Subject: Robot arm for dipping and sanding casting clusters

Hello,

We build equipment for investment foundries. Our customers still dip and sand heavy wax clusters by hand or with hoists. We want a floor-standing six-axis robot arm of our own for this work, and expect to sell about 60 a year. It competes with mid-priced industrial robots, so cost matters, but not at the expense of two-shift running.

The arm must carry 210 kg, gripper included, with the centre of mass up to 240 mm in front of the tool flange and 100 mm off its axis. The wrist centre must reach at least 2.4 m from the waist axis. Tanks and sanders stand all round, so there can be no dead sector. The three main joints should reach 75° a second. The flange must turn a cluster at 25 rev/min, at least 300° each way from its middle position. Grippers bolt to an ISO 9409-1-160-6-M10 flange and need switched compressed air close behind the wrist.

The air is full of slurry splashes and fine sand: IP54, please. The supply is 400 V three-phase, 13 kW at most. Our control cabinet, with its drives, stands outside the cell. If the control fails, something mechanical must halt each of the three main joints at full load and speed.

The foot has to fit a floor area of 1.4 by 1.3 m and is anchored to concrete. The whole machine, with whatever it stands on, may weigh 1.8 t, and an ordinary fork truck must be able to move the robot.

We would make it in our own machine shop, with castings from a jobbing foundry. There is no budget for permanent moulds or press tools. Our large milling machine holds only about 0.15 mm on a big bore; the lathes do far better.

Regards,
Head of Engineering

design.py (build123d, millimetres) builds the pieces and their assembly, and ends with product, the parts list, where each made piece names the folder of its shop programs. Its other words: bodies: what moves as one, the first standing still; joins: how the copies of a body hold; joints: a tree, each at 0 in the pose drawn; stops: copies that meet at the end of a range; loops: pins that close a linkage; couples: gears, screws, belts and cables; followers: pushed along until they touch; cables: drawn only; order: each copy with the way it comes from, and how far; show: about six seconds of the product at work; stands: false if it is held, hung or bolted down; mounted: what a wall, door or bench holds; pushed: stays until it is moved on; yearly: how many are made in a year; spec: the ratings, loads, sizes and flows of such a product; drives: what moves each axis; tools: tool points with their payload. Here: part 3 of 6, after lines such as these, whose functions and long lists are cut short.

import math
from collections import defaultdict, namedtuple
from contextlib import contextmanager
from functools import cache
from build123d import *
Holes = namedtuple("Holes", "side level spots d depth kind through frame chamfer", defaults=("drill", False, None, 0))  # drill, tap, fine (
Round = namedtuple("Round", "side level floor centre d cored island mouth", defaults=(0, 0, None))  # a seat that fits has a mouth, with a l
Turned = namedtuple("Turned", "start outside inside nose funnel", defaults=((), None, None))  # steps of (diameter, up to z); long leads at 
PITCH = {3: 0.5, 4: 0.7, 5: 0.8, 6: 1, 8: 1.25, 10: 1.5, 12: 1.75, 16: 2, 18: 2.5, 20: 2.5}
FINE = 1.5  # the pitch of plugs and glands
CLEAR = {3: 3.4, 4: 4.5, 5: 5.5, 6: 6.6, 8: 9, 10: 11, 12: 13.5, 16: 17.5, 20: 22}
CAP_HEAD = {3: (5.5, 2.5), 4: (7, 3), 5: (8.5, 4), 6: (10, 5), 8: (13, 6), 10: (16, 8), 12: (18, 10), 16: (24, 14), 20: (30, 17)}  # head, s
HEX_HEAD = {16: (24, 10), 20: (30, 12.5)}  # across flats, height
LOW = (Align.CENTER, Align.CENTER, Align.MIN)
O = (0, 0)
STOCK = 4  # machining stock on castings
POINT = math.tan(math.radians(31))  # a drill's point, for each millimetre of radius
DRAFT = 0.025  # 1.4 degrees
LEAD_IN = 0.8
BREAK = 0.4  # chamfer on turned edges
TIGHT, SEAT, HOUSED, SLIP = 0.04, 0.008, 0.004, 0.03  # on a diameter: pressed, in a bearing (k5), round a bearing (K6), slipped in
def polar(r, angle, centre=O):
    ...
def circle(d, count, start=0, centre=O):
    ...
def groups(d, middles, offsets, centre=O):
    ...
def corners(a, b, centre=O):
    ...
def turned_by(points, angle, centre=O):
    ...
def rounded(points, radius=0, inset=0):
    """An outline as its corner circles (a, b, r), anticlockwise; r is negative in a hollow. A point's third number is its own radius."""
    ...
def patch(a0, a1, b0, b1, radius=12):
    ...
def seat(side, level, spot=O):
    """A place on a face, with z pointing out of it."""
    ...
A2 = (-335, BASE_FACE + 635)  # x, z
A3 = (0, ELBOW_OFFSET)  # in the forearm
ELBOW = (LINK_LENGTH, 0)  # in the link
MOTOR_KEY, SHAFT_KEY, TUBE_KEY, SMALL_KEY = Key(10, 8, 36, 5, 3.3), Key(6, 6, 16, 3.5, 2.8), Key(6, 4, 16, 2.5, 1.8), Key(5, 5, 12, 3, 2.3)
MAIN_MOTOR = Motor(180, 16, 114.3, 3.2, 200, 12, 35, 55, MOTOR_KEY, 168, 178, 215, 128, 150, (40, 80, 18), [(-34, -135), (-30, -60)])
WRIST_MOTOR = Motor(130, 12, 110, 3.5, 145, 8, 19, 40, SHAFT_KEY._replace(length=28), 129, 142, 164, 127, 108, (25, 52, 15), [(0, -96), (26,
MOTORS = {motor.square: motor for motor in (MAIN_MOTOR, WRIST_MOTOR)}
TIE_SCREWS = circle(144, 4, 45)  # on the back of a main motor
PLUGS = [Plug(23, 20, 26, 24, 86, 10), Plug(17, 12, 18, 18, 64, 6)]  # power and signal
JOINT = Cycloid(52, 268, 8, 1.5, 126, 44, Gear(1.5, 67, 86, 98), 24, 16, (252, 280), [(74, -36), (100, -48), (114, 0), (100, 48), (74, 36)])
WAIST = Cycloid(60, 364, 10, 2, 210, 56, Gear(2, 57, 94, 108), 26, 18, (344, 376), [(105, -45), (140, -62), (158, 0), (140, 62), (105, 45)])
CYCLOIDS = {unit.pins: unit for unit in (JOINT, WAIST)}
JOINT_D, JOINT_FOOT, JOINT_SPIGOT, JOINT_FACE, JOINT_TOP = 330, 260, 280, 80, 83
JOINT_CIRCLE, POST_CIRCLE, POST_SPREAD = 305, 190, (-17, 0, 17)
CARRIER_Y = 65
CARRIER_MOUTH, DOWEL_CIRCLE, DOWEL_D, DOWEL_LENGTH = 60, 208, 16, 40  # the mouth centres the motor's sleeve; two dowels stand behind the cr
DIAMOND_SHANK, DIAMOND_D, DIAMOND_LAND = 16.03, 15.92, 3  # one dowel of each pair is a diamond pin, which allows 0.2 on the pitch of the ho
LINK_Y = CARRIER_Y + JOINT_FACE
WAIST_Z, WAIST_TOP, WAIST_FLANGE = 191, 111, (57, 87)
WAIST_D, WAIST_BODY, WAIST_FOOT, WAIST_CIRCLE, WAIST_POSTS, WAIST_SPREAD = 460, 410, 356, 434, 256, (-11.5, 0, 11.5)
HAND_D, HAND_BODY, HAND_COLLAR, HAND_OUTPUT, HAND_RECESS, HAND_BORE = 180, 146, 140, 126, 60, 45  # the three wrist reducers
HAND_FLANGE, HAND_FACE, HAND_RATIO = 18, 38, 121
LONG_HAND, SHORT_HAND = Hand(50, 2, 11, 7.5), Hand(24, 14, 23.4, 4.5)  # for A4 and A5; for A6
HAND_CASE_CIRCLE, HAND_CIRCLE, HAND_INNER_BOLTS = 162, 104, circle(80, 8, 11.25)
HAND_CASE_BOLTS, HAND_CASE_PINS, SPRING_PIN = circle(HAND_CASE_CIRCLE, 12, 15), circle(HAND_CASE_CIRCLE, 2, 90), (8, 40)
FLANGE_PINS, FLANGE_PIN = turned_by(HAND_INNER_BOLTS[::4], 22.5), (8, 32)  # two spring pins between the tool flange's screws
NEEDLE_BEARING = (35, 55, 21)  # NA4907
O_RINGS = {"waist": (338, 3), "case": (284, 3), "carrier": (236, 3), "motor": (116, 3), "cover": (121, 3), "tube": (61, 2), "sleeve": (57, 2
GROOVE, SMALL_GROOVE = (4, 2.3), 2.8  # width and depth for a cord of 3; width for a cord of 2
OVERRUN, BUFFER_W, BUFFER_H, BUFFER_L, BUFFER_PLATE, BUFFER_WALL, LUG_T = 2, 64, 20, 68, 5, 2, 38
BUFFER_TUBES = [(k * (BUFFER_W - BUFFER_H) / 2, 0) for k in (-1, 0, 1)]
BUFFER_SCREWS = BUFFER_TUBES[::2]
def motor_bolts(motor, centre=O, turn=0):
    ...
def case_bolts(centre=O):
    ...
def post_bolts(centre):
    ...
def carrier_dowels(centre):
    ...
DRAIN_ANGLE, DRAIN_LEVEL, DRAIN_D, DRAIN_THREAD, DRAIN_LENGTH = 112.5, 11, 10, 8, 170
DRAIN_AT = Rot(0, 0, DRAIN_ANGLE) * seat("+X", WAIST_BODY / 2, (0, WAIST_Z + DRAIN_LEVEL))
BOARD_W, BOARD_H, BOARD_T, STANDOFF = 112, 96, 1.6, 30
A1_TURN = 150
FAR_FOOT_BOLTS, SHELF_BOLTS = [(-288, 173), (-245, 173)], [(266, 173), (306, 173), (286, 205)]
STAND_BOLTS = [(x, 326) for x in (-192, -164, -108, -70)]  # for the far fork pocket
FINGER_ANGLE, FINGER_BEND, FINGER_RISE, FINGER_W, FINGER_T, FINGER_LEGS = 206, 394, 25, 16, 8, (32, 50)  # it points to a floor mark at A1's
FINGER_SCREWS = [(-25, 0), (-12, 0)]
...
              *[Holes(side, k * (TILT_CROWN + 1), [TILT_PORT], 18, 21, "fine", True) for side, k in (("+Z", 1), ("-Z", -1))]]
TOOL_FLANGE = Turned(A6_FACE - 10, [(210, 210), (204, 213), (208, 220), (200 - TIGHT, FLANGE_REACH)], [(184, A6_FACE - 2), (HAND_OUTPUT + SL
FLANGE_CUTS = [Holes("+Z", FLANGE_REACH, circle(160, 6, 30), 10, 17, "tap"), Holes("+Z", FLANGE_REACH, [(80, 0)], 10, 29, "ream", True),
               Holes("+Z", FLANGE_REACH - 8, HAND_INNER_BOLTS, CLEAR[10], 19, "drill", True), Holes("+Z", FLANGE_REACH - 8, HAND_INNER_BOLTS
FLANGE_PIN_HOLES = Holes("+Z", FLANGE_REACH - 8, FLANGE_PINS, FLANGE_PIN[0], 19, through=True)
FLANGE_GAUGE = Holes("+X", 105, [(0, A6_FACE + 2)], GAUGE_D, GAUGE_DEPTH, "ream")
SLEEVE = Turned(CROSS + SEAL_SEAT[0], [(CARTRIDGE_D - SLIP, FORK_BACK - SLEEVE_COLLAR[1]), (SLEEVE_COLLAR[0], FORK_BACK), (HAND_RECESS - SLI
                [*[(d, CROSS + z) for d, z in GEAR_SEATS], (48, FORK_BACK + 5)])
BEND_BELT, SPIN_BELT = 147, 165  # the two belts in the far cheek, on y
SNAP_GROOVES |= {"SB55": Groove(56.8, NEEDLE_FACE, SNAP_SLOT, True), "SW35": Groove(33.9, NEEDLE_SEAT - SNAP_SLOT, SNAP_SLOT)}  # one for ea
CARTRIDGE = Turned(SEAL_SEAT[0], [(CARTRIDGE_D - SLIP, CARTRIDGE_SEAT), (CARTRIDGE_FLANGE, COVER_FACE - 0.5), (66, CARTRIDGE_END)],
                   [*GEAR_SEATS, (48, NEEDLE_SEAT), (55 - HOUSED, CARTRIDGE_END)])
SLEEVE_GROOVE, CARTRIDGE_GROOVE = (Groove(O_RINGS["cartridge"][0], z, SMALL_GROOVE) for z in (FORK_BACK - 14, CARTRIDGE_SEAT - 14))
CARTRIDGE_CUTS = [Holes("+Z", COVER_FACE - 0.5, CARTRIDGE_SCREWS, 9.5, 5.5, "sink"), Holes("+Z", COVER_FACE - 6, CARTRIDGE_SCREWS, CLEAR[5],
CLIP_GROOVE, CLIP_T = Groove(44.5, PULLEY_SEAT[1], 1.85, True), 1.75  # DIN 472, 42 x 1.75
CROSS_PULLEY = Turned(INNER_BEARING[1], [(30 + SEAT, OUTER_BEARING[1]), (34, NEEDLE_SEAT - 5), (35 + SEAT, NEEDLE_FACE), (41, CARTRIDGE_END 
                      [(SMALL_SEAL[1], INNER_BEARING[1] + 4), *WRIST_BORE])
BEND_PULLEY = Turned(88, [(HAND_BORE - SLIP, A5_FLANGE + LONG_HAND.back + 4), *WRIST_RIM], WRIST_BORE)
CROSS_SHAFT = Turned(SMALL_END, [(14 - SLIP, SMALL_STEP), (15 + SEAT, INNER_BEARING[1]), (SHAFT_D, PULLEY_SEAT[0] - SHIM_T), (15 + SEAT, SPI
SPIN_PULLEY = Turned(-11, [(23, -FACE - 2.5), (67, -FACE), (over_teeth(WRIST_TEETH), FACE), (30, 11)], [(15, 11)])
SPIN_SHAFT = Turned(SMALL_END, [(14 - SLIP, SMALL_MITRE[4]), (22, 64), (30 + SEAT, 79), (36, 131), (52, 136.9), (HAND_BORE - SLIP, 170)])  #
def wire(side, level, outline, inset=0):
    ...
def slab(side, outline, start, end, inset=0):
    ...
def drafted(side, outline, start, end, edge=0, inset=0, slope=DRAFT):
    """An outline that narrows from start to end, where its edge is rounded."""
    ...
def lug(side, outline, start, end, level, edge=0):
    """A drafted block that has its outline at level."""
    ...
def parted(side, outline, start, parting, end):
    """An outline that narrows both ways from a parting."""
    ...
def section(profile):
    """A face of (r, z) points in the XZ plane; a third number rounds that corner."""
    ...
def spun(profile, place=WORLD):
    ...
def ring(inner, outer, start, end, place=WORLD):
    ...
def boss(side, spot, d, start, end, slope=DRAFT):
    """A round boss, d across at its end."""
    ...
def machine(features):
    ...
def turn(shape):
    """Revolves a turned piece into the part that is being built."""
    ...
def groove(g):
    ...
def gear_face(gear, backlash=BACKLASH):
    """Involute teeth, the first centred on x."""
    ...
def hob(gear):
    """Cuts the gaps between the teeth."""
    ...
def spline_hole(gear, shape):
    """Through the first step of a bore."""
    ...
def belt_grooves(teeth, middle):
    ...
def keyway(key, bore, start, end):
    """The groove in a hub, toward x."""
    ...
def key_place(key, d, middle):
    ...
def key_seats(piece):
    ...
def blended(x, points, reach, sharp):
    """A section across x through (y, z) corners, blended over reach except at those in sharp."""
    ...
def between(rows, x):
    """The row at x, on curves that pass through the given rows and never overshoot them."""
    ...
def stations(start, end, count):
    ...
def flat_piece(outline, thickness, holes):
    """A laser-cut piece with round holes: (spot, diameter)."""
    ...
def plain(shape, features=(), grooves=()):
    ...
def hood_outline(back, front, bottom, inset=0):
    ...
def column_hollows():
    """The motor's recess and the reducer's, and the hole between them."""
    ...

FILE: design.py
@cache
def column_casting():
    axis, (near_in, near_out), (far_in, far_out) = seat("+Y", 0, A2), NEAR_WALL, FAR_WALL
    with BuildPart() as hood:
        add(Solid.make_loft([wire("+Y", y, hood_outline(back, 262, COLUMN_BOTTOM)) for y, back in ((near_in - 4, HOOD_BACK), (72, HOOD_BACK), (far_in + 4, 326))], ruled=True))
        add(Solid.make_loft([wire("+Y", y, hood_outline(back, 200, 280, HOOD_WALL)) for y, back in ((near_in - 5, HOOD_BACK), (64, HOOD_BACK), (far_in + 5, 314))], ruled=True), mode=Mode.SUBTRACT)
        add(slab("+X", HOOD_WINDOW, 325, 380), mode=Mode.SUBTRACT)
    with BuildPart() as blend:
        add(spun(BARREL_BLEND, axis))
        add(slab("+Y", FAR_OUTLINE, 60, 110, 1), mode=Mode.INTERSECT)
        add(slab("+Y", FAR_ARCH, 60, 110, -1.5), mode=Mode.SUBTRACT)
    with BuildPart() as column:
        add(drafted("+Y", NEAR_OUTLINE, near_in, near_out, 8))
        add(drafted("+Y", FAR_OUTLINE, far_in, far_out, 7))
        add(drafted("+Y", FAR_ARCH, far_out + 1, far_in - 1), mode=Mode.SUBTRACT)
        add([spun(BARREL, axis), hood.part, slab("+Y", FRONT_WALL, near_in - 4, far_in + 4)])
        add(blend.part)
        with Locations(MOTOR_DIMPLE[0]):
            Sphere(MOTOR_DIMPLE[1], mode=Mode.SUBTRACT)
        for (y0, a0, a1), (y1, b0, b1) in (((-170, -311, 284), (-292, -232, 250)), ((112, -311, -214), (196, -308, -222)), ((112, 248, 326), (226, 251, 324))):  # feet
            add(Solid.make_loft([wire("+Y", y0, patch(a0, a1, COLUMN_BOTTOM - 0.5, FOOT_TOP + 5, 3)), wire("+Y", y1, patch(b0, b1, COLUMN_BOTTOM + 2, FOOT_TOP + 2, 3))], ruled=True))
        add(Solid.make_loft([wire("+Y", -174, patch(-298, 250, 340, 394, 8)), wire("+Y", -214, patch(-262, 244, 342, 368, 8))], ruled=True))  # plinth
        add(drafted("+Y", patch(FOOT_CLAMP[0] - 18, FOOT_CLAMP[0] + 18, 344, FOOT_CLAMP[1] + 28, 8), -174, CLAMP_FACE, 3))
        add([drafted("+Y", POCKET_PLATE, -174, POCKET_FACE - STOCK), drafted("+Y", RELIEF_PAD, -174, RELIEF_FACE, 4), boss("+Y", PIVOT, PIN_BOSS, 110, PIN_FACE + STOCK)])
        add([lug("+Y", outline, far_out - 10, LUG_END, STOP_Y, 2) for outline in A2_LUGS])
        add(boss("+Y", PIVOT, 52, far_in - 1, PIN_FACE - PIN_DEPTH - PIN_THREAD + 1), mode=Mode.SUBTRACT)
        add(Solid.make_loft([wire("+Y", y, outline) for y, outline in zip((near_in - 2, far_in + 2), STRUT)], ruled=True))
        add([drafted("+Y", ACCESS_WINDOW, near_out - 1, near_in + 1), drafted("+Y", MOUTH, near_out - 1, near_in + 0.5, inset=-3, slope=0.15)], mode=Mode.SUBTRACT)
        add([*column_hollows(), *[ring(0, 25, PLUG_SEAT, PLUG_SEAT + 6, at) for at in BARREL_PLUGS]], mode=Mode.SUBTRACT)
    return column.part


def make_column():
    with BuildPart() as column:
        add(column_casting())
        machine(COLUMN_CUTS + COLUMN_CLAMPING)
    return column.part


def make_access_panel():
    return flat_piece(ACCESS_OUTLINE, PANEL_T, [(p, CLEAR[6]) for p in ACCESS_SCREWS])


def make_gland_plate():
    return flat_piece(GLAND_PLATE, PANEL_T, [(BUSH, 56), *[((BUSH[0] + a, BUSH[1] + b), CLEAR[5]) for a, b in BUSH_SCREWS]])


def make_tie_plate():  # it carries the clamp that takes the hoses' twist and pull
    return flat_piece(RELIEF_OUTLINE, TIE_T, [*[(p, 8) for p in RELIEF_SCREWS], (TIE_CLAMP, 10)])


BUSH_CUTS = [Holes("+Z", 16, BUSH_HOSES, 24, 22, "drill", True), Holes("+Z", 8, BUSH_SCREWS, CLEAR[5], 8, "drill", True)]


@cache
def make_hose_bush():
    """One half: two close round the finished hoses."""
    with BuildPart() as half:
        add(plain(HOSE_BUSH, BUSH_CUTS))
        split(bisect_by=Plane.YZ.offset(0.2))
    return half.part


def make_pocket_plate():
    return flat_piece(POCKET_PLATE, POCKET_PLATE_T, [(p, CLEAR[12]) for p in POCKET_BOLTS])

def make_pocket_foot():
    return flat_piece(STAND_FOOT, POCKET_PLATE_T, [(p, CLEAR[12]) for p in STAND_BOLTS])


def make_pocket_cheek():
    return flat_piece(POCKET_CHEEK, POCKET_PLATE_T, [])


def make_pocket_stop():
    return flat_piece(POCKET_STOP, POCKET_PLATE_T, [])


def pocket_tube(start, end):
    with BuildPart() as pocket:
        with BuildSketch(Plane.YZ.offset(start)):
            RectangleRounded(POCKET_W, POCKET_H, POCKET_WALL + 2)
            RectangleRounded(POCKET_W - 2 * POCKET_WALL, POCKET_H - 2 * POCKET_WALL, 2, mode=Mode.SUBTRACT)
        extrude(amount=end - start)
        machine([POCKET_HOLE])
    return pocket.part


def make_fork_pocket():
    return pocket_tube(*POCKET_X)


def make_far_fork_pocket():
    return pocket_tube(*FAR_POCKET_X)


def bent(legs, angle, radius, thickness):
    """The section of a sheet with one bend: the first leg runs along -x from the bend's start, the second rises; inside of the bend on top."""
    centre = (0, radius + thickness)
    inner, outer = ([polar(r, a - 90, centre) for a in (0, angle / 2, angle)] for r in (radius, radius + thickness))
    with BuildSketch() as sheet:
        with BuildLine():
            ThreePointArc(*inner)
            ThreePointArc(*outer)
            Polyline(inner[2], polar(legs[1], angle, inner[2]), polar(legs[1], angle, outer[2]), outer[2])
            Polyline(inner[0], (-legs[0], thickness), (-legs[0], 0), outer[0])
        make_face()
    return sheet.sketch.face()


COVER_SETBACK = COVER_T * math.tan(math.radians(HOOD_SLANT / 2))  # from the hood's knee to the bend


def make_rear_cover():
    knee = HOOD_KNEE - COVER_SETBACK
    with BuildPart() as cover:
        extrude(Plane((HOOD_BACK + COVER_T, COVER_Y[0], knee), x_dir=(0, 0, 1), z_dir=(0, -1, 0)) * bent((knee - COVER_BOTTOM, COVER_SLOPE), HOOD_SLANT, COVER_T, COVER_T),
                COVER_Y[1] - COVER_Y[0], dir=(0, 1, 0))
        extrude(Plane((HOOD_BACK + COVER_T, COVER_Y[0] - 2, COVER_BOTTOM), x_dir=(0, -1, 0), z_dir=(0, 0, -1)) * bent((4, COVER_WING[0] - 2 * COVER_T), 90, COVER_T, COVER_T),
                COVER_WING[1], dir=(0, 0, 1))
        machine([Holes("+X", HOOD_BACK + COVER_T, HOOD_SCREWS, CLEAR[6], COVER_T, through=True),
                 Holes("+X", COVER_T, HOOD_TOP_SCREWS, CLEAR[6], COVER_T, through=True, frame=HOOD_FRAME)])
    return cover.part


FINGER_HOLES = Holes("+Z", FINGER_T, FINGER_SCREWS, CLEAR[6], FINGER_T, through=True)


def make_index_finger():
    with BuildPart() as finger:
        extrude(Plane.XZ * bent(FINGER_LEGS, FINGER_RISE, FINGER_T, FINGER_T), FINGER_W / 2, both=True)
        machine([FINGER_HOLES])
    return finger.part


SHELF_RADIUS = 10


def make_shelf():
    top, web = FOOT_TOP + SHELF_T, SHELF_X[1] + SHELF_RADIUS
    (x0, x1), (y0, y1) = SHELF_X, SHELF_Y
    with BuildPart() as shelf:
        add(slab("+Z", rounded([(x0, y0, SHELF_CORNERS[0]), (x1 - 4, y0), (x1 - 4, y1), (x0, y1)], SHELF_CORNERS[1]), FOOT_TOP, top))
        extrude(Plane((SHELF_X[1], SHELF_Y[0], top), x_dir=(1, 0, 0), z_dir=(0, 1, 0)) * bent((20, SHELF_DROP[0]), 90, SHELF_RADIUS, SHELF_T), SHELF_Y[1] - SHELF_Y[0], dir=(0, 1, 0))
        bend_end = FOOT_TOP - SHELF_RADIUS
        with BuildSketch(Plane.YZ.offset(web)):  # the web tapers outward
            Polygon((SHELF_Y[0] + SHELF_TOE, bend_end - SHELF_DROP[0]), (SHELF_Y[1], bend_end - SHELF_DROP[0]), (SHELF_Y[1], bend_end - SHELF_DROP[1]), align=None)
        extrude(amount=SHELF_T, mode=Mode.SUBTRACT)
        machine([Holes("+Z", top, SHELF_BOLTS, CLEAR[16], SHELF_T, through=True), Holes("+Z", top, TANK_BOLTS, CLEAR[10], SHELF_T, through=True)])
    return shelf.part


@cache
def make_balancer_pin():
    return plain(BALANCER_PIN)


# ---------------------------------------------------------------- link
def spine(wall, edge):
    """The box on the link's back, less a wall, with its top edge rounded."""
    def outline(lower, upper, ends):
        rows = [(x + way * ends, low + lower, high - upper, 300 if not way else 26 - wall) for (x, low, high), way in zip(SPINE, (1, 0, -1))]
        return rounded([(x, low, r) for x, low, _, r in rows] + [(x, high, r) for x, _, high, r in rows[::-1]], inset=wall)

    share = 1 - wall / (SPINE_TOP - LINK_BACK)
    box = Solid.make_loft([wire("+Y", LINK_BACK, outline(0, 0, 0)), wire("+Y", SPINE_TOP - wall, outline(*[share * lean for lean in SPINE_LEAN]))], ruled=True)
    return box.fillet(edge, box.faces().sort_by(Axis.Y)[-1].edges())


@cache
def link_core():
    with BuildPart() as core:
        add([spine(SPINE_WALL, 5), slab("+Y", LINK_WINDOW, LINK_WEB, LINK_BACK + 1)])
        add([ring(0, HAND_HOLE_D, SPINE_TOP - SPINE_WALL - 1, SPINE_TOP + 1, seat("+Y", 0, c)) for c in SPINE_HOLES])
    return core.part


@cache
def link_skin():
    with BuildPart() as link:
        add(drafted("+Y", LINK_OUTLINE, LINK_WEB, LINK_RIBS))
        for cell in CELLS:
            add(drafted("+Y", rounded([NODES[n] for n in cell], POCKET_CORNER * (0.6 if cell in ("stzy", "ghAB") else 1), RIB / 2), LINK_RIBS - 1, LINK_WEB, 4), mode=Mode.SUBTRACT)
        fillet([e for e in link.edges() if abs(e.center().Y - LINK_RIBS) < 1e-3], 3.5)
        add(drafted("+Y", LINK_OUTLINE, LINK_WEB, LINK_BACK, 6))
        for centre in (O, ELBOW):
            add(boss("-Y", centre, 336, LINK_WEB, LINK_Y - STOCK))
        add([lug("+Y", outline, LINK_WEB, DOG_END, STOP_Y, 2) for outline in DOGS])
        add([*[boss("-Y", c, 24, LINK_WEB + 2, LINK_RIBS) for c in (LINK_GAUGES[1], RIB_HOLES[1])], drafted("+Y", CLAMP_PAD, LINK_WEB + 2, LINK_WEB - CLAMP_PAD_T, 4)])
        add(drafted("+Y", ROD_BOSS, LINK_WEB, ROD_Y - 10))
        add(spine(0, 10))
        add([drafted("+Y", rounded(corners(19, 37, c), 6), SPINE_TOP - 1, SPINE_TOP + SPINE_PAD, 2) for c in SPINE_CLAMPS])
        add(spun([(0, LINK_RIBS), (PIN_BOSS / 2, LINK_RIBS), (PIN_BOSS / 2 + 2, LINK_WEB), (PIN_BOSS / 2 + 1.5, LINK_BACK), (0, LINK_BACK)], seat("+Y", 0, LUG)))  # the balancer's ear
        for spot in LINK_LUGS:  # tie-down lugs on the lower edge
            add(parted("+Y", patch(spot[0] - 24, spot[0] + 24, spot[1] - 14, spot[1] + 16, 10), 190, LINK_WEB, LINK_BACK - 2))
        for centre in (O, ELBOW):
            add(spun([(0, 130), (137, 130), (134, BOWL_FLOOR, 10), (0, BOWL_FLOOR)], seat("+Y", 0, centre)), mode=Mode.SUBTRACT)
    return link.part


def make_link():
    with BuildPart() as link:
        add(link_skin())
        add(link_core(), mode=Mode.SUBTRACT)
        machine(LINK_CUTS)
    return link.part


GUIDE_ROD = Turned(-15, [(10 - SLIP, 23), (ROD_D, ROD_LENGTH_OUT - 18)])


def make_guide_rod():
    return plain(GUIDE_ROD)


# ---------------------------------------------------------------- forearm
def arm_section(x, wall=0, swell=0):
    _, reach, *flat = between([[x, reach, *[v for p in half for v in p]] for x, reach, half in ARM_ROWS], x)
    half = list(zip(flat[::2], flat[1::2]))
    points = [(0, half[0][1] + 1.4 * DRAFT * half[0][0]), *[(-y, z) for y, z in half], (0, half[-1][1] - 1.4 * DRAFT * half[-1][0]), *half[::-1]]
    return blended(x, [(y - swell * (y > wall), z) for y, z, _ in rounded(points, 0, wall)], reach, (0, len(half) + 1))


@cache
def forearm_skin():
    with BuildPart() as arm:
        add(Solid.make_loft([arm_section(x) for x in stations(ARM_ROWS[0][0], ARM_ROWS[-1][0], 18)]))
        add(spun([(0, NOSE - STOCK), (90, NOSE - STOCK), (90, NOSE + 28), (80, NOSE + 36), (0, NOSE + 36)], seat("+X", 0)))
        add(boss("+Y", A3, 286, 1, CARRIER_Y + 8))
        add([lug("+Y", A3_LUG, CARRIER_Y, LUG_END + STOCK, STOP_Y), drafted("+Y", GROMMET_PAD, -72, -84, 3), drafted("+Y", ARM_WEDGE, -52, WEDGE_FACE, 3)])
        add([boss("-Y", c, 24, -60, ARM_BOSS_FACE) for c in ARM_BOSSES])
        add([parted("+Y", patch(-305, -222, 100, VALVE_TOP + STOCK, 6), -38, 0, 38), parted("+Y", patch(POST[0] - 22, POST[0] + 22, 190, POST_FOOT + STOCK, 6), -20, 0, 20)])
        add(spun([*CASE_ROOM[:-1], (0, 170)], seat("+Y", 0, A3)), mode=Mode.SUBTRACT)
        add(drafted("+Y", A3_RECESS, -130, A3_SEAT + 3, inset=-2), mode=Mode.SUBTRACT)
        add(drafted("+Y", A3_PAD, A3_SEAT + 5, A3_SEAT - STOCK))
    return arm.part


@cache
def forearm_core():
    with BuildPart() as core:
        add(Solid.make_loft([arm_section(x, ARM_WALL, between(FAR_SWELL, x)[1]) for x in stations(NOSE + NOSE_DEPTH + 8, REAR - 16, 18)]))
        add(slab("+Y", A3_RECESS, -130, A3_SEAT + 20, -9), mode=Mode.SUBTRACT)
        add(spun([(0, A3_BACK), (108, A3_BACK), (116, 50), (182, 50), (182, 130), (0, 130)], seat("+Y", 0, A3)), mode=Mode.SUBTRACT)
        add(spun(ROOM_BACKING, Rot(0, 0, BACKING_TAPER) * seat("+Y", 0, A3)), mode=Mode.SUBTRACT)
        add([boss("-Y", c, 2 * DOWEL_D, 52, A3_BACK - 2) for c in carrier_dowels(A3)], mode=Mode.SUBTRACT)
        for k in (0, 3, 6):
            add(drafted("+Y", [(*c, 16) for c in post_bolts(A3)[k:k + 3]], A3_BACK + 2, BOLT_BOSS), mode=Mode.SUBTRACT)
        add(slab("+Y", [*[(a, b, r + 14) for a, b, r in A3_LUG[1:-1]], (*A3, JOINT_FOOT / 2)], CARRIER_Y - 1, 130), mode=Mode.SUBTRACT)  # ties the stop's lug to the reducer's ring
        add(slab("+X", patch(-100, 100, -58, 58), BULKHEAD[0], BULKHEAD[1] + STOCK), mode=Mode.SUBTRACT)
        add(ring(0, 66, BULKHEAD[0] - 4, BULKHEAD[1] + 8, seat("+X", 0)))
        add([ring(0, NOSE_CORE, NOSE - 20, NOSE + NOSE_DEPTH + 12, seat("+X", 0)), *[ring(0, HAND_HOLE_D, *sorted((side * 190, side * 240)), Pos(*HAND_HOLE)) for side in (-1, 1)]])
        add([ring(0, GROMMET_D, 100, VALVE_TOP + 10, Pos(*VALVE)), ring(0, 50, A3_SEAT - 10, CARRIER_Y + 10, seat("+Y", 0, A3))])
        add([ring(0, 102, REAR - 18, REAR + 20, seat("+X", 0, c)) for c in WRIST_MOTORS])
    return core.part


def make_forearm():
    with BuildPart() as arm:
        add(forearm_skin())
        add(forearm_core(), mode=Mode.SUBTRACT)
        machine(ARM_CUTS + ARM_PADS + ARM_CLAMPING)
    return arm.part


POST_THREAD = Holes("+Z", HOSE_POST.outside[-1][1], [O], 8, 16, "tap")
POST_EYE = Holes("+X", 13, [(0, 20)], 6, 26, through=True)  # for a tommy bar


def make_hose_post():
    return plain(HOSE_POST, [POST_THREAD, POST_EYE])


def hose_arm_blank():
    return flat_piece(HOSE_ARM, HOSE_ARM_T, [(VALVE, GROMMET_D), *[(p, CLEAR[6]) for p in VALVE_SCREWS], (ARM_HOLDER, 8), (ARM_CLAMP, 10)])


def make_hose_arm():
    with BuildPart() as arm:
        add(hose_arm_blank())
        machine(HOSE_ARM_EDGES)
    return arm.part


def make_bearing_cap():
    with BuildPart() as cap:
        Cylinder(BEARING_CAP[1] / 2, BEARING_CAP_T, align=LOW)
        Hole(BEARING_CAP[0] / 2)
        with Locations(*BEARING_CAP_SCREWS):
            Hole(CLEAR[5] / 2)
    return cap.part


def keyed_shaft(name, shape, features=(), spline=None):
    with BuildPart() as shaft:
        turn(shape)
        if spline:
            hob(spline)
        key_seats(name)
        machine(features)
    return shaft.part


def gear_screw(shape):
    """For the screw that holds a small mitre gear on its shaft."""
    return Holes("-Z", shape.start, [O], 5, 12, "tap")


def make_guard_tube():
    return make_ring(GUARD_D - 2 * GUARD_WALL, GUARD_D, GUARD_X[1] - GUARD_X[0])


def make_guard_flange():
    return plain(GUARD_FLANGE)


def make_a4_tube():
    return keyed_shaft("A4 tube", A4_TUBE)


def make_a5_tube():
    return keyed_shaft("A5 tube", A5_TUBE, spline=TUBE_SPLINE)


CENTRE_HOLE = 4


def make_a6_shaft():
    end, r = A6_SHAFT.outside[-1][1], CENTRE_HOLE / 2 + BREAK
    with BuildPart() as shaft:
        add(keyed_shaft("A6 shaft", A6_SHAFT, [gear_screw(A6_SHAFT)], SHAFT_SPLINE))
        groove(GUIDE_GROOVE)
        revolve(section([(0, end - r), (r, end), (0, end)]), Axis.Z, mode=Mode.SUBTRACT)
    return shaft.part


COUPLING_CUTS = [Holes("-Y", -15, [(0, PULLEY_SCREW)], 5, 6, "tap", True)]


def make_coupling():
    with BuildPart() as coupling:
        turn(COUPLING)
        groove(COUPLING_UNDERCUT)
        spline_hole(SHAFT_SPLINE, COUPLING)
        keyway(SHAFT_KEY, WRIST_MOTOR.shaft, COUPLING_UNDERCUT.start, COUPLING.outside[-1][1])
        machine(COUPLING_CUTS)
    return coupling.part


def pulley(shape, teeth, middle, key=None, features=()):
    """A toothed pulley; the keyway runs through the first step of its bore."""
    with BuildPart() as piece:
        turn(shape)
        belt_grooves(teeth, middle)
        if key:
            keyway(key, round(shape.inside[0][0]), shape.start, shape.inside[0][1])
        machine(features)
    return piece.part


PULLEY_CUTS = [Holes("+Y", 18, [(0, PULLEY_SCREW)], 5, 9, "tap", True)]


def make_a4_motor_pulley():
    return pulley(motor_pulley(A4_BELT), MOTOR_TEETH, A4_BELT, SHAFT_KEY, PULLEY_CUTS)


def make_a5_motor_pulley():
    return pulley(motor_pulley(A5_BELT), MOTOR_TEETH, A5_BELT, SHAFT_KEY, PULLEY_CUTS)


def hub_screw(shape):
    """A set screw in the middle of the hub's seat."""
    outside, (bore, end) = shape.outside[0][0], shape.inside[0]
    return Holes("+Y", outside / 2, [(0, (shape.start + end) / 2)], 5, (outside - bore) / 2 + 0.5, "tap", True)


def make_a4_pulley():
    with BuildPart() as piece:
        add(pulley(A4_PULLEY, TUBE_TEETH, A4_BELT, TUBE_KEY, [hub_screw(A4_PULLEY)]))
        groove(SNAP_GROOVES["SW60"])
        groove(SNAP_GROOVES["SB62"])
    return piece.part


def make_a5_pulley():
    with BuildPart() as piece:
        add(pulley(A5_PULLEY, TUBE_TEETH, A5_BELT))
        groove(SNAP_GROOVES["SW40"])
        spline_hole(TUBE_SPLINE, A5_PULLEY)
    return piece.part


def make_bearing_spacer():
    return plain(BEARING_SPACER)


# ---------------------------------------------------------------- wrist
def fork_section(x):
    _, reach, crown, *flat = between([[x, reach, crown, *[v for p in half for v in p]] for x, reach, crown, half in [(-50, *FORK_ROWS[1][1:]), *FORK_ROWS]], x)
    upper = list(zip(flat[::2], flat[1::2]))
    upper.insert(2, (0, crown))
    return blended(x, upper + [(y, -z) for y, z in upper[::-1]], reach, (2, 7))


@cache
def fork_skin():
    with BuildPart() as fork:
        add(Solid.make_loft([fork_section(x) for x in stations(0, FORK_ROWS[-1][0], 13)]))
        add(Solid.revolve(Face(fork_section(0)) & Solid.make_box(2, 400, 200, Plane((-1, -200, 0))), -180, Axis.Y))
        add(drafted("+Y", COVER_OUTLINE, 60, COVER_FACE + STOCK, inset=-1))
    return fork.part


@cache
def fork_core():
    across = seat("+Y", 0)
    with BuildPart() as core:
        gap = slab("+Y", CROTCH, -GAP, GAP)
        add(gap.fillet(8, [e for e in gap.edges() if abs(abs(e.center().Y) - GAP) < 1e-3]))
        add(spun([(0, FORK_BOSS), (95, FORK_BOSS, 3), (98, GAP + 1), (0, GAP + 1)], across), mode=Mode.SUBTRACT)
        add(spun([(0, -130), (58, -130), (58, 0), (66, 0), (66, 64), (87, 64), (87, 120), (0, 120)], across))
        add(spun([(0, CROSS - 38), (CHAMBER_D / 2, CROSS - 38, 8), (CHAMBER_D / 2, 247), (33, 252), (33, FORK_BACK + 20), (0, FORK_BACK + 20)], seat("+X", 0)))
        add(ring(0, 66, 0, 120, seat("+Y", 0, (CROSS, 0))))
    return core.part


def make_fork():
    with BuildPart() as fork:
        add(fork_skin())
        add(fork_core(), mode=Mode.SUBTRACT)
        machine([*FORK_CUTS, *FORK_PORTS, CONE_SEATS, FORK_GAUGE])
    return fork.part


@cache
def belt_cover_skin():
    with BuildPart() as cover:
        add(Solid.make_loft([wire("+Y", y, o) for y, o in zip((COVER_RIM - 1, COVER_TOP), COVER_DOME)], ruled=True))
        fillet(cover.faces().sort_by(Axis.Y)[-1].edges(), 10)
        add(drafted("+Y", COVER_OUTLINE, COVER_FACE - 3, COVER_RIM + 2))
        fillet([f for f in cover.faces() if abs(f.center().Y - COVER_RIM - 2) < 1e-3][0].inner_wires()[0].edges(), 2.5)
    return cover.part


@cache
def belt_cover_core():
    with BuildPart() as core:
        add(Solid.make_loft([wire("+Y", y, o) for y, o in zip((COVER_FACE - 3, COVER_TOP - 6), COVER_ROOM)], ruled=True))
        fillet(core.faces().sort_by(Axis.Y)[-1].edges(), 5)
    return core.part


def make_belt_cover():
    with BuildPart() as cover:
        add(belt_cover_skin())
        add(belt_cover_core(), mode=Mode.SUBTRACT)
        machine(COVER_CUTS)
    return cover.part


def make_cover_gasket():  # drawn free
    with BuildPart() as gasket:
        add(flat_piece(COVER_OUTLINE, GASKET_T, [(p, CLEAR[5]) for p in COVER_SCREWS]))
        add(slab("+Z", GASKET_WINDOW, 0, GASKET_T), mode=Mode.SUBTRACT)
    return gasket.part


CAP_CUTS = [*[Round("-Z", CHEEK - 1, CHEEK + depth, O, d + 3, island=d - 3) for d, depth in CAP_RINGS],
            Holes("-Z", CHEEK, CAP_SCREWS, CLEAR[5], 10, "drill", True), Holes("-Z", CHEEK, CAP_SCREWS, 10, 5, "sink"), Holes("-Z", CHEEK, circle(86, 4, 45), 5, 7, "tap")]


def make_round_cover():
    return plain(ROUND_CAP, CAP_CUTS, [CAP_GROOVE])


@cache
def tilt_skin():
    with BuildPart() as body:
        add(spun(TILT_CONE, seat("-X", 0)))
        add(spun([(0, A5_FACE + STOCK), (96, A5_FACE + STOCK), (98, 110), (0, 110)], seat("+Y", 0)), mode=Mode.SUBTRACT)
        add(spun(TILT_BARREL, seat("+Y", 0)))
    return body.part

@cache
def tilt_core():
    with BuildPart() as core:
        add(spun([(0, -100), (56, -100), (56, TILT_FLOOR - STOCK, 4), (0, TILT_FLOOR - STOCK)], seat("+Y", 0)))
        add(spun([(0, 40), (19, 40), (19, 84), (31, 84, 4), (33, 108, 10), (50, 136), (50, 144), (69, 144, 3), (69, 190), (0, 190)], seat("-X", 0)))
    return core.part


def make_tilting_body():
    with BuildPart() as body:
        add(tilt_skin())
        add(tilt_core(), mode=Mode.SUBTRACT)
        machine(TILT_CUTS + TILT_HOLES)
    return body.part


def make_tool_flange():
    return plain(TOOL_FLANGE, [*FLANGE_CUTS, FLANGE_PIN_HOLES, FLANGE_GAUGE])


def make_centring_sleeve():
    return plain(SLEEVE, grooves=[SLEEVE_GROOVE])


def make_gear_cartridge():
    return plain(CARTRIDGE, CARTRIDGE_CUTS, [CARTRIDGE_GROOVE, SNAP_GROOVES["SB55"]])


def wrist_pulley(name, shape):
    with BuildPart() as piece:
        turn(shape)
        belt_grooves(WRIST_TEETH, BEND_BELT)
        key_seats(name)
        groove(CLIP_GROOVE)
    return piece.part


def make_cross_pulley():
    with BuildPart() as piece:
        add(wrist_pulley("Cross pulley", CROSS_PULLEY))
        groove(SNAP_GROOVES["SW35"])
    return piece.part


def make_bend_pulley():
    return wrist_pulley("Bend pulley", BEND_PULLEY)


@cache
def make_spin_pulley():
    return pulley(SPIN_PULLEY, WRIST_TEETH, 0, SMALL_KEY)


SHAFT_THREAD = Holes("+Z", CROSS_SHAFT.outside[-1][1], [O], 5, 12, "tap")


@cache
def make_cross_shaft():
    return keyed_shaft("Cross shaft", CROSS_SHAFT, [SHAFT_THREAD, gear_screw(CROSS_SHAFT)])


def make_spin_shaft():
    return keyed_shaft("Spin shaft", SPIN_SHAFT, [gear_screw(SPIN_SHAFT)])


# ---------------------------------------------------------------- bought: fasteners and small parts
def hexagon(flats, start, end, mode=Mode.ADD):
    extrude(Face(Wire.make_polygon([(*p, start) for p in circle(flats / math.cos(math.radians(30)), 6)])), end - start, dir=(0, 0, 1), mode=mode)


def shank(d, length, pitch=None):
    """A thread below z = 0, as (r, z)."""
    tip = 0.6 * (pitch or PITCH[d])
    return [(0, -length), (d / 2 - tip, -length), (d / 2, tip - length), (d / 2, 0)]


def round_part(profile):
    with BuildPart() as piece:
        revolve(section(profile), Axis.Z)
    return piece.part


@cache
def make_cap_screw(d, length):
    head, socket = CAP_HEAD[d]
    with BuildPart() as screw:
        revolve(section([*shank(d, length), (head / 2, 0), (head / 2, 0.9 * d), (head / 2 - 0.1 * d, d), (0, d)]), Axis.Z)
        hexagon(socket, 0.45 * d, d, Mode.SUBTRACT)
    return screw.part


@cache
def make_hex_bolt(d, length):
    flats, height = HEX_HEAD[d]
    with BuildPart() as bolt:
        hexagon(flats, 0, height)
        add(spun([(0, 0), (flats, 0), (flats, height - 0.3 * flats), (0.48 * flats, height), (0, height)]), mode=Mode.INTERSECT)
        revolve(section([*shank(d, length), (0, 0)]), Axis.Z)
    return bolt.part


@cache
def make_set_screw(d, length, socket=None):
    with BuildPart() as screw:
        revolve(section([*shank(d, length, FINE if socket else None), (0, 0)]), Axis.Z)
        hexagon(socket or d / 2, -0.4 * min(d, 1.25 * length), 0, Mode.SUBTRACT)
    return screw.part


@cache
def make_stud(d, length):
    return round_part([*shank(d, length), (0, 0)])


@cache
def make_ring(inner, outer, height):
    return round_part([(inner / 2, 0), (outer / 2, 0), (outer / 2, height), (inner / 2, height)])


@cache
def make_cone_washer():
    seat_at = lambda r: (r, -CONE_WASHER - (CONE_SEATS.d / 2 - r) * POINT)
    return round_part([(5.25, 0), (8.75, 0), seat_at(8.75), seat_at(5.25)])


@cache
def make_dowel(d, length):
    return round_part([(0, 0), (0.4 * d, 0), (d / 2, 0.1 * d), (d / 2, length - 0.1 * d), (0.4 * d, length), (0, length)])


@cache
def make_diamond_pin():
    """Its lower half is round; the upper is relieved along x."""
    half, r = DOWEL_LENGTH / 2, DIAMOND_D / 2
    with BuildPart() as pin:
        with BuildSketch(Plane.XY.offset(half)):
            Polygon((5, 0), (DIAMOND_LAND / 2, r), (-DIAMOND_LAND / 2, r), (-5, 0), (-DIAMOND_LAND / 2, -r), (DIAMOND_LAND / 2, -r), align=None)
        extrude(amount=half)
        add(make_dowel(DIAMOND_D, DOWEL_LENGTH), mode=Mode.INTERSECT)
        revolve(section([(0, 0), (0.4 * DOWEL_D, 0), (DIAMOND_SHANK / 2, 0.1 * DOWEL_D), (DIAMOND_SHANK / 2, half), (0, half)]), Axis.Z)
    return pin.part


@cache
def make_spring_pin(d, length):  # ISO 8752, drawn fitted, with its slot toward x
    wall = 1.5
    with BuildPart() as pin:
        revolve(section([(d / 2 - wall, 0), ((d - wall) / 2, 0), (d / 2, -1.8), (d / 2, 1.8 - length), ((d - wall) / 2, -length), (d / 2 - wall, -length)]), Axis.Z)
        Box(d, 1, length, align=(Align.MIN, Align.CENTER, Align.MAX), mode=Mode.SUBTRACT)
    return pin.part


@cache
def make_key(key):
    with BuildPart() as piece:
        with BuildSketch():
            SlotOverall(key.length, key.width)
        extrude(amount=key.height)
    return piece.part


@cache
def make_eye_bolt():  # DIN 580 M16
    with BuildPart() as eye:
        revolve(section([*shank(16, 27), (17.5, 0), (17.5, 5.5), (4, 12), (0, 12)]), Axis.Z)
        with Locations(Location((0, 0, 30.5), (90, 0, 0))):
            Torus(24.5, 7)
    return eye.part


@cache
def make_screw_plug():  # DIN 908 M18 x 1.5
    with BuildPart() as plug:
        revolve(section([*shank(18, 12, FINE), (11.5, 0), (11.5, 4), (0, 4)]), Axis.Z)
        hexagon(8, -3.5, 4, Mode.SUBTRACT)
    return plug.part


@cache
def make_standoff():
    with BuildPart() as standoff:
        hexagon(5.5, 0, STANDOFF)
        revolve(section([*shank(3, 6), (0, 0)]), Axis.Z)
        add(ring(0, 3, STANDOFF - 7, STANDOFF), mode=Mode.SUBTRACT)
    return standoff.part


@cache
def make_buffer():
    """Its plate lies on z = 0; the screws stand inside the outer tubes."""
    with BuildPart() as buffer:
        add(slab("+Z", patch(-BUFFER_W / 2, BUFFER_W / 2, -BUFFER_H / 2, BUFFER_H / 2, 2), 0, BUFFER_PLATE))
        add([ring(BUFFER_H - 2 * BUFFER_WALL - 0.2, BUFFER_H - 0.2, BUFFER_PLATE, BUFFER_L, Pos(*c)) for c in BUFFER_TUBES])
        machine([Holes("+Z", BUFFER_PLATE, BUFFER_SCREWS, CLEAR[6], BUFFER_PLATE, through=True)])
    return buffer.part


@cache
def make_sealing_cap(d):
    """Drawn free."""
    r = d / 2
    return round_part([(0, 0), (r - 0.4, 0), (r + 0.45, 1), (r + 0.45, 6), (r - 2, 6), (r - 2, 2), (0, 2)])


def make_gauge_plug():
    """Drawn free."""
    return round_part([(0, -8), (2.6, -8), (3.1, -6), (3.1, 0), (8, 0), (8, 5, 2), (0, 5)])


@cache
def make_circlip():  # DIN 472, 42 x 1.75
    r = CLIP_GROOVE.d / 2
    with BuildPart() as clip:
        with BuildSketch():
            Circle(r)
            with Locations((0, -0.8)):
                Circle(r - 3.3, mode=Mode.SUBTRACT)
            with Locations((6, -17.5), (-6, -17.5)):
                Circle(2.4)
                Circle(1.25, mode=Mode.SUBTRACT)
            Rectangle(7, 2 * r, align=(Align.CENTER, Align.MAX), mode=Mode.SUBTRACT)
        extrude(amount=CLIP_T)
    return clip.part


def make_snap_ring(size):
    """Drawn in its groove, against the bearing."""
    g = SNAP_GROOVES[size]
    with BuildPart() as clip:
        with BuildSketch(Plane.XY.offset(g.start + (0 if g.inside else g.width - SNAP_T))):
            Circle(g.d / 2 + (0 if g.inside else SNAP_W))
            Circle(g.d / 2 - (SNAP_W if g.inside else 0), mode=Mode.SUBTRACT)
            Rectangle(8, g.d, align=(Align.CENTER, Align.MAX), mode=Mode.SUBTRACT)
        extrude(amount=SNAP_T)
    return clip.part


def make_guide_ring():
    """Its mouth, toward x, is 0.7 narrower than the groove that it snaps into."""
    with BuildPart() as clip:
        with BuildSketch():
            Circle(A5_TUBE.inside[-1][0] / 2 - 0.05)
            Circle(GUIDE_GROOVE.d / 2, mode=Mode.SUBTRACT)
            Rectangle(GUIDE_GROOVE.d, GUIDE_GROOVE.d - 0.7, align=(Align.MIN, Align.CENTER), mode=Mode.SUBTRACT)
        extrude(amount=GUIDE_GROOVE.width - 0.1)
    return clip.part


@cache
def make_o_ring(name):
    bore, cord = O_RINGS[name]
    with BuildPart() as seal:
        Torus((bore + cord) / 2, cord / 2)
    return seal.part


def o_ring_groove(name, level, way):
    """In a face at level that looks along way."""
    middle = sum(O_RINGS[name])
    add(ring(middle - GROOVE[0], middle + GROOVE[0], *sorted((level, level - way * GROOVE[1]))), mode=Mode.SUBTRACT)


@cache
def make_lip_seal(bore, outer, width):
    r, h = bore / 2, (outer - bore) / 2
    shell = [(0.93, 0), (1, 0.1), (1, 0.9), (0.93, 1), (0.74, 1), (0.74, 0.28)]
    lip = [(0.3, 0.28), (0.3, 0.56), (0.4, 0.66), (0.3, 0.95), (0.23, 0.95), (0, 0.72), (0.2, 0.28), (0.22, 0)]
    return round_part([(r + a * h, b * width) for a, b in shell] + [(r + a * width, b * width) for a, b in lip])


def ball_row(bore, outer, width, play=0):
    return Solid.make_torus((bore + outer) / 4, 0.14 * (outer - bore) + play, Plane.XY.offset(width / 2))


@cache
def make_outer_ring(bore, outer, width):
    """With its balls, drawn as one row."""
    with BuildPart() as race:
        turn(Turned(0, [(outer, width)], [(0.33 * bore + 0.67 * outer, width)]))
        add(ball_row(bore, outer, width))
    return race.part


@cache
def make_inner_ring(bore, outer, width):
    with BuildPart() as race:
        turn(Turned(0, [(0.67 * bore + 0.33 * outer, width)], [(bore, width)]))
        add(ball_row(bore, outer, width, 0.06), mode=Mode.SUBTRACT)
    return race.part


def make_needle_outer_ring():
    """With its needles, drawn as one row, between its two seals."""
    _, outer, width = NEEDLE_BEARING
    with BuildPart() as race:
        turn(Turned(0, [(outer, width)], [(44, 4), (42.06, width - 4), (44, width)]))
    return race.part


def make_needle_inner_ring():
    bore, _, width = NEEDLE_BEARING
    return plain(Turned(0, [(42, width)], [(bore, width)]))


# ---------------------------------------------------------------- bought: motors, shaft along z, sockets on +x
def motor_levels(motor):
    """Back from the flange: front bearing, stator, rear bearing, brake and resolver, each as (start, end)."""
    at, width = lambda share: -round(share * motor.body), motor.bearing[2]
    return [(at(0.04) - width, at(0.04)), (at(0.63), at(0.26)), (at(0.74) - width, at(0.74)), (at(0.98), at(0.87)), (at(1.1), at(1.01))]


def socket_place(motor, k):
    return seat("+X", motor.width / 2, motor.sockets[k])


@cache
def motor_housing(square):
    motor = MOTORS[square]
    front, iron, rear, brake, resolver = motor_levels(motor)
    journal, race, _ = motor.bearing
    half, cap = motor.square / 2, motor.cap / 2
    with BuildPart() as housing:
        with BuildSketch(Plane.XY.offset(-motor.body)):
            RectangleRounded(motor.width, motor.width, 6)
            with Locations(*motor_bolts(motor)):
                Circle(1.7 * motor.screw, mode=Mode.SUBTRACT)
            with PolarLocations(motor.circle / 2 + 2 * motor.screw, 4, 45):
                Rectangle(4 * motor.screw, 3.4 * motor.screw, mode=Mode.SUBTRACT)
        extrude(amount=motor.body - motor.flange)
        with BuildSketch(Plane.XY.offset(rear[1])):  # cooling flutes
            with Locations(*[p for a in (90, 180, 270) for p in turned_by([(motor.width / 2, k * motor.width / 7) for k in (-1.5, -0.5, 0.5, 1.5)], a)]):
                Circle(2.5)
        extrude(amount=front[0] - rear[1], mode=Mode.SUBTRACT)
        add(slab("+Z", patch(-half, half, -half, half, 2 * motor.screw), -motor.flange, 0))
        add(drafted("+Z", rounded([p for a in (0, 90, 180, 270) for p in turned_by([(cap, -0.44 * cap), (cap, 0.44 * cap)], a)], 5), -motor.body, -motor.length, 3))
        add([boss("-Z", O, 26, -motor.length, -motor.length - 8), ring(0, motor.pilot, 0, motor.spigot)])
        if motor is MAIN_MOTOR:
            add(drafted("+Z", patch(-44, 24, -54, -22, 4), -motor.length, -motor.length - 1.5))  # rating plate
            o_ring_groove("motor", 0, 1)
            add([make_cap_screw(5, 8).moved(seat("-Z", -motor.body, c)) for c in TIE_SCREWS])
        else:
            add(drafted("+X", patch(-12, 12, -62, -26, 2), motor.width / 2 - 1, motor.width / 2 + 1))
        with BuildSketch():
            with Locations(*motor_bolts(motor)):
                Circle(CLEAR[motor.screw] / 2) if motor is MAIN_MOTOR else SlotCenterToCenter(2 * TAKE_UP, CLEAR[motor.screw], rotation=90)
        extrude(amount=-motor.flange, mode=Mode.SUBTRACT)
        bores = [(journal + 1, motor.spigot), (journal + 1, front[1]), (race, front[1]), (race, front[0]), (race - 8, front[0]), (race - 8, front[0] - 3),
                 (motor.stator, front[0] - 3), (motor.stator, rear[1] + 3), (race - 8, rear[1] + 3), (race - 8, rear[1]), (race, rear[1]), (race, rear[0]),
                 (race - 8, rear[0]), (race - 8, brake[1] + 1), (0.8 * motor.stator, brake[1] + 1), (0.8 * motor.stator, brake[0]), (52, brake[0]), (52, resolver[0] - 2)]
        add(spun([(0, motor.spigot), *[(d / 2, z) for d, z in bores], (0, resolver[0] - 2)]), mode=Mode.SUBTRACT)
        add([ring(0, plug.foot, -5, 1, socket_place(motor, k)) for k, plug in enumerate(PLUGS)], mode=Mode.SUBTRACT)
    return housing.part


@cache
def motor_stator(square):
    motor = MOTORS[square]
    (low, high), r, overhang = motor_levels(motor)[1], motor.stator / 2, 0.08 * motor.body
    winding = lambda z, way: [(0.92 * r, z), (0.92 * r, z + way * overhang, 4), (0.7 * r, z + way * overhang, 4), (0.7 * r, z)]
    return round_part([(r, low), (r, high), *winding(high, 1), (0.64 * r, high), (0.64 * r, low), *winding(low, -1)[::-1]])


@cache
def motor_rotor(square):
    motor = MOTORS[square]
    front, iron, rear, brake, resolver = motor_levels(motor)
    journal, key = motor.bearing[0], motor.key
    with BuildPart() as rotor:
        turn(Turned(resolver[0], [(30, resolver[1]), (journal - 4, brake[1] - 3.5), (0.7 * motor.stator, brake[1] - 0.5), (journal, rear[1]), (journal + 8, iron[0]),
                                  (0.64 * motor.stator - 2, iron[1]), (journal + 8, front[0]), (journal, motor.spigot + (2 if motor is MAIN_MOTOR else 1)), (motor.shaft, motor.reach)]))
        add(make_key(key).moved(key_place(key, motor.shaft, motor.reach - key.length / 2 - (7 if motor is MAIN_MOTOR else 3))))
        if motor is MAIN_MOTOR:
            machine([Holes("+Z", motor.reach, [O], 8, 24, "tap")])
    return rotor.part


@cache
def motor_brake(square):
    """Magnet body with its coil, behind the disc on the rotor."""
    motor = MOTORS[square]
    (low, high), r = motor_levels(motor)[3], 0.4 * motor.stator
    return round_part([(0.4 * r, low), (r, low), (r, high - 3.8), (0.85 * r, high - 3.8), (0.85 * r, high - 5), (0.55 * r, high - 5), (0.55 * r, high - 3.8), (0.4 * r, high - 3.8)])


@cache
def motor_resolver(square):
    low, high = motor_levels(MOTORS[square])[4]
    return round_part([(15.5, low), (26, low), (26, high), (15.5, high)])


@cache
def make_socket(k, foot=5):
    """Angled receptacle; the plug goes on along x."""
    plug = PLUGS[k]
    with BuildPart() as socket:
        revolve(section([(0, -foot), (plug.foot / 2, -foot), (plug.foot / 2, 0), (plug.d / 2 + 3, 0), (plug.d / 2 + 3, plug.rise + plug.d / 2 + 2, 5), (0, plug.rise + plug.d / 2 + 2)]), Axis.Z)
        add(ring(0, plug.thread, 0, plug.d + 2, seat("+X", 0, (0, plug.rise))))
    return socket.part


@cache
def make_plug(k):
    """Along z from the socket's axis."""
    plug = PLUGS[k]
    start, r = plug.d / 2 + 4, plug.d / 2
    with BuildPart() as piece:
        turn(Turned(start, [(plug.thread + 4, start + 18), (2 * r, plug.reach - 14), (2 * r - 3, plug.reach - 4), (plug.lead + 5, plug.reach)],
                    [(plug.thread, plug.d + 2), (0, plug.reach - 10), (plug.lead + 0.4, plug.reach)]))
    return piece.part


# ---------------------------------------------------------------- bought: cycloidal reducers, cranks at 0, 120 and 240 degrees
def cycloid_levels(unit):
    """Under, between and over the two discs, and the top of the hold plate."""
    return unit.plate, unit.plate + unit.disc + 1, unit.plate + 2 * unit.disc + 2, 2 * unit.plate + 2 * unit.disc + 2


def main_bearing(unit):
    bore, outer = unit.bearing
    return bore, outer, (outer - bore) / 2


def bearing_levels(unit):
    low, _, high, _ = cycloid_levels(unit)
    return low - main_bearing(unit)[2], high


def post_outlines(unit):
    return [rounded(turned_by(unit.post, a), 10) for a in (60, 180, 300)]


def carrier(unit, profile, bore):
    """Foot plate and hold plate, joined by three posts; each plate is a main bearing's inner ring."""
    low, _, high, top = cycloid_levels(unit)
    revolve(section(profile), Axis.Z)
    add(ring(0, unit.pin_circle + 40, low, high), mode=Mode.SUBTRACT)
    add([slab("+Z", post, low, high) for post in post_outlines(unit)])
    add([ball_row(*main_bearing(unit), 0.1).moved(Pos(0, 0, z)) for z in bearing_levels(unit)], mode=Mode.SUBTRACT)
    add([ring(0, unit.eccentric - 14, 4, top, Pos(*c)) for c in circle(unit.crank_circle, 3)], mode=Mode.SUBTRACT)
    add(spun([(0, 0), *bore, (0, bore[-1][1])]), mode=Mode.SUBTRACT)


def race_d(unit):
    return 0.67 * unit.bearing[0] + 0.33 * unit.bearing[1]


def pin_ring(unit, profile):
    revolve(section(profile), Axis.Z)
    low, _, high, _ = cycloid_levels(unit)
    add([ring(0, unit.pin, low + 0.5, high - 0.5, Pos(*p)) for p in circle(unit.pin_circle, unit.pins)])


def case_bore(unit, start, end):
    """(r, z) from the top down: seats for bearings and seals, with the pins' wall between them."""
    low, _, high, _ = cycloid_levels(unit)
    r = unit.bearing[1] / 2
    return [(r, end), (r, high), (unit.pin_circle / 2 - 0.5, high), (unit.pin_circle / 2 - 0.5, low), (r, low), (r, start)]


def make_reducer_seal(unit):
    """Its lip is drawn free, 0.8 into the carrier."""
    return make_lip_seal((race_d(unit) if unit is WAIST else JOINT_FOOT) - 1.6, unit.bearing[1], 7 if unit is WAIST else 4.4)


@cache
def make_joint_carrier():
    top, r, rim, mouth = cycloid_levels(JOINT)[3], race_d(JOINT) / 2, (JOINT_FOOT - SLIP) / 2, CARRIER_MOUTH / 2
    with BuildPart() as piece:
        carrier(JOINT, [(0, 0), (rim - 0.6, 0), (rim, 0.6), (rim, 9), (r, 9), (r, 73), (r - 4, 73), (r - 4, top), (0, top)],
                [(mouth + LEAD_IN, 0), (mouth, LEAD_IN), (mouth, 11), (27, 11), (27, top)])
        machine([Holes("+Z", top, groups(POST_CIRCLE, (60, 180, 300), POST_SPREAD), CLEAR[16], top, through=True),
                 Holes("-Z", 0, circle(DOWEL_CIRCLE, 3)[1:], DOWEL_D + SLIP, DOWEL_LENGTH / 2 + 1, "sink")])
        o_ring_groove("carrier", 0, -1)
    return piece.part


@cache
def make_joint_case():
    r, spigot, lip = JOINT_D / 2, (JOINT_SPIGOT - SLIP) / 2, race_d(JOINT) / 2 - 2
    with BuildPart() as piece:
        pin_ring(JOINT, [(r - 1, 4.5), (r, 5.5), (r, JOINT_FACE), (spigot, JOINT_FACE), (spigot, JOINT_TOP), (lip, JOINT_TOP), (lip, 74), *case_bore(JOINT, 4.5, 74)])
        machine([Holes("+Z", JOINT_FACE, case_bolts(), 12, 26, "tap")])
        o_ring_groove("case", JOINT_FACE, 1)
    return piece.part


@cache
def make_waist_carrier():
    top, r, rim = cycloid_levels(WAIST)[3], race_d(WAIST) / 2, (WAIST_FOOT - SLIP) / 2
    bearing = CENTRE.start - WAIST_Z
    with BuildPart() as piece:
        carrier(WAIST, [(0, 0), (r, 0), (r, top + 2), (rim, top + 2), (rim, WAIST_TOP - 0.6), (rim - 0.6, WAIST_TOP), (0, WAIST_TOP)],
                [(32, 0), (32, bearing - 1), (46, bearing - 1), (46, bearing), (50, bearing), (50, top), (54, top), (54, WAIST_TOP)])
        add([ring(0, 122, top, WAIST_TOP, Pos(*c)) for c in circle(WAIST.crank_circle, 3)], mode=Mode.SUBTRACT)
        machine([Holes("+Z", WAIST_TOP, groups(WAIST_POSTS, (60, 180, 300), WAIST_SPREAD), 16, 30, "tap")])
        o_ring_groove("waist", WAIST_TOP, 1)
    return piece.part


WAIST_CASE_TURN = -A1_TURN % 22.5
DRAIN_PORT = (Pos(0, 0, WAIST_Z) * Rot(0, 0, A1_TURN + WAIST_CASE_TURN)).inverse() * DRAIN_AT


def make_drain_pipe():
    """With its cap on."""
    with BuildPart() as pipe:
        revolve(section([*shank(DRAIN_D, DRAIN_THREAD, 1), (DRAIN_D / 2 + 1, 0), (DRAIN_D / 2 + 1, DRAIN_LENGTH + 18), (0, DRAIN_LENGTH + 18)]), Axis.Z)
        hexagon(17, DRAIN_LENGTH, DRAIN_LENGTH + 6)
        hexagon(15, DRAIN_LENGTH + 8, DRAIN_LENGTH + 20)
        add(ring(0, 7, -DRAIN_THREAD, DRAIN_LENGTH + 16), mode=Mode.SUBTRACT)
    return pipe.part


@cache
def make_waist_case():
    r, (under, over), top = (WAIST_BODY - SLIP) / 2, WAIST_FLANGE, cycloid_levels(WAIST)[3]
    with BuildPart() as piece:
        pin_ring(WAIST, [(r - 1, 0), (r, 1), (r, under), (WAIST_D / 2, under), (WAIST_D / 2, over), (r - 4, over), (r - 4, top), *case_bore(WAIST, 0, top)])
        machine([Holes("+Z", over, circle(WAIST_CIRCLE, 16, 11.25), CLEAR[12], over - under - 1, through=True),
                 Holes("+Z", 0, [O], DRAIN_D, DRAIN_THREAD + 2, "sink", frame=DRAIN_PORT), Holes("+Z", 0, [O], 6, 17, through=True, frame=DRAIN_PORT)])
    return piece.part


@cache
def cycloid_crank(pins):
    unit = CYCLOIDS[pins]
    low, middle, high, _ = cycloid_levels(unit)
    with BuildPart() as crank:
        extrude(gear_face(unit.spur), unit.spur.end - unit.spur.start, dir=(0, 0, 1))
        add([ring(0, unit.eccentric - 14.06, 5, unit.spur.start), ring(0, unit.eccentric, low + 0.1, middle - 0.5, Pos(unit.throw, 0)),
             ring(0, unit.eccentric, middle + 0.5, high - 0.1, Pos(-unit.throw, 0))])
    return crank.part


@cache
def cycloid_disc(pins, k):
    """One lobe fewer than the case has pins; disc 1 runs half a turn behind disc 0."""
    unit, z = CYCLOIDS[pins], cycloid_levels(CYCLOIDS[pins])[k] + 0.15
    r, e = unit.pin_circle / 2, unit.throw * (2 * k - 1)

    def rim(t):
        centre = Vector(*polar(e, pins * t, polar(r, t)), z)
        return centre - Vector(*polar(e * pins, pins * t, polar(r, t))).normalized() * (unit.pin / 2 + 0.3)

    lobes = [Edge.make_spline([rim(360 * (n + j / 10) / (pins - 1)) for j in range(11)]) for n in range(pins - 1)]
    with BuildPart() as disc:
        extrude(Face(Wire(lobes)), unit.disc + 0.7, dir=(0, 0, 1))
        add([slab("+Z", post, z, z + 20, -unit.throw - 0.8) for post in post_outlines(unit)], mode=Mode.SUBTRACT)
        with Locations(*circle(unit.crank_circle, 3)):
            Hole(unit.eccentric / 2 + 0.03, 200)
        Hole(36 if unit is WAIST else 20, 200)
    return disc.part


# ---------------------------------------------------------------- bought: wrist reducers, output along z
@cache
def make_hand_case(unit):
    r, body, collar, bore = HAND_D / 2, HAND_BODY / 2, HAND_COLLAR / 2, HAND_OUTPUT / 2 + 0.03
    with BuildPart() as case:
        revolve(section([(29.03, -unit.back), (body - 1, -unit.back), (body, 1 - unit.back), (body, 0), (r, 0), (r, HAND_FLANGE), (collar, HAND_FLANGE), (collar, 33),
                         (collar - 1, 34), (bore, 34), (bore, unit.row + unit.roller + 0.1), (bore + unit.roller + 0.1, unit.row), (bore, unit.row - unit.roller - 0.1),
                         (bore, unit.floor - 1), (60, unit.floor - 1), (60, 10 - unit.back), (29.03, 10 - unit.back)]), Axis.Z)
        machine([Holes("+Z", HAND_FLANGE, spots, d, HAND_FLANGE - 1, through=True) for spots, d in ((HAND_CASE_BOLTS, CLEAR[8]), (HAND_CASE_PINS, SPRING_PIN[0]))])
    return case.part


@cache
def make_hand_output(unit):
    r = HAND_OUTPUT / 2
    with BuildPart() as output:
        revolve(section([(29.03, unit.floor), (r, unit.floor), (r, unit.row - unit.roller), (r + unit.roller, unit.row), (r, unit.row + unit.roller), (r, HAND_FACE - 0.6),
                         (r - 0.6, HAND_FACE), (HAND_RECESS / 2, HAND_FACE), (HAND_RECESS / 2, HAND_FACE - 6), (23, HAND_FACE - 6), (23, 24.1), (29.03, 24.1)]), Axis.Z)
        machine([Holes("+Z", HAND_FACE, circle(HAND_CIRCLE, 16) + HAND_INNER_BOLTS, 10, 18, "tap")])
        if unit is SHORT_HAND:
            machine([Holes("+Z", HAND_FACE, FLANGE_PINS, FLANGE_PIN[0], 14)])
    return output.part


@cache
def make_hand_input(unit):
    low, high = 10.1 - unit.back, unit.floor - 1.5
    with BuildPart() as shaft:
        turn(Turned(-unit.back - 4, [(58, low), (119, (low + high) / 2 - 0.5), (64, (low + high) / 2 + 0.5), (119, high), (58, 24)], [(HAND_BORE, 24)]))
        keyway(TUBE_KEY, HAND_BORE, -unit.back - 4, 24 - unit.back)
    return shaft.part
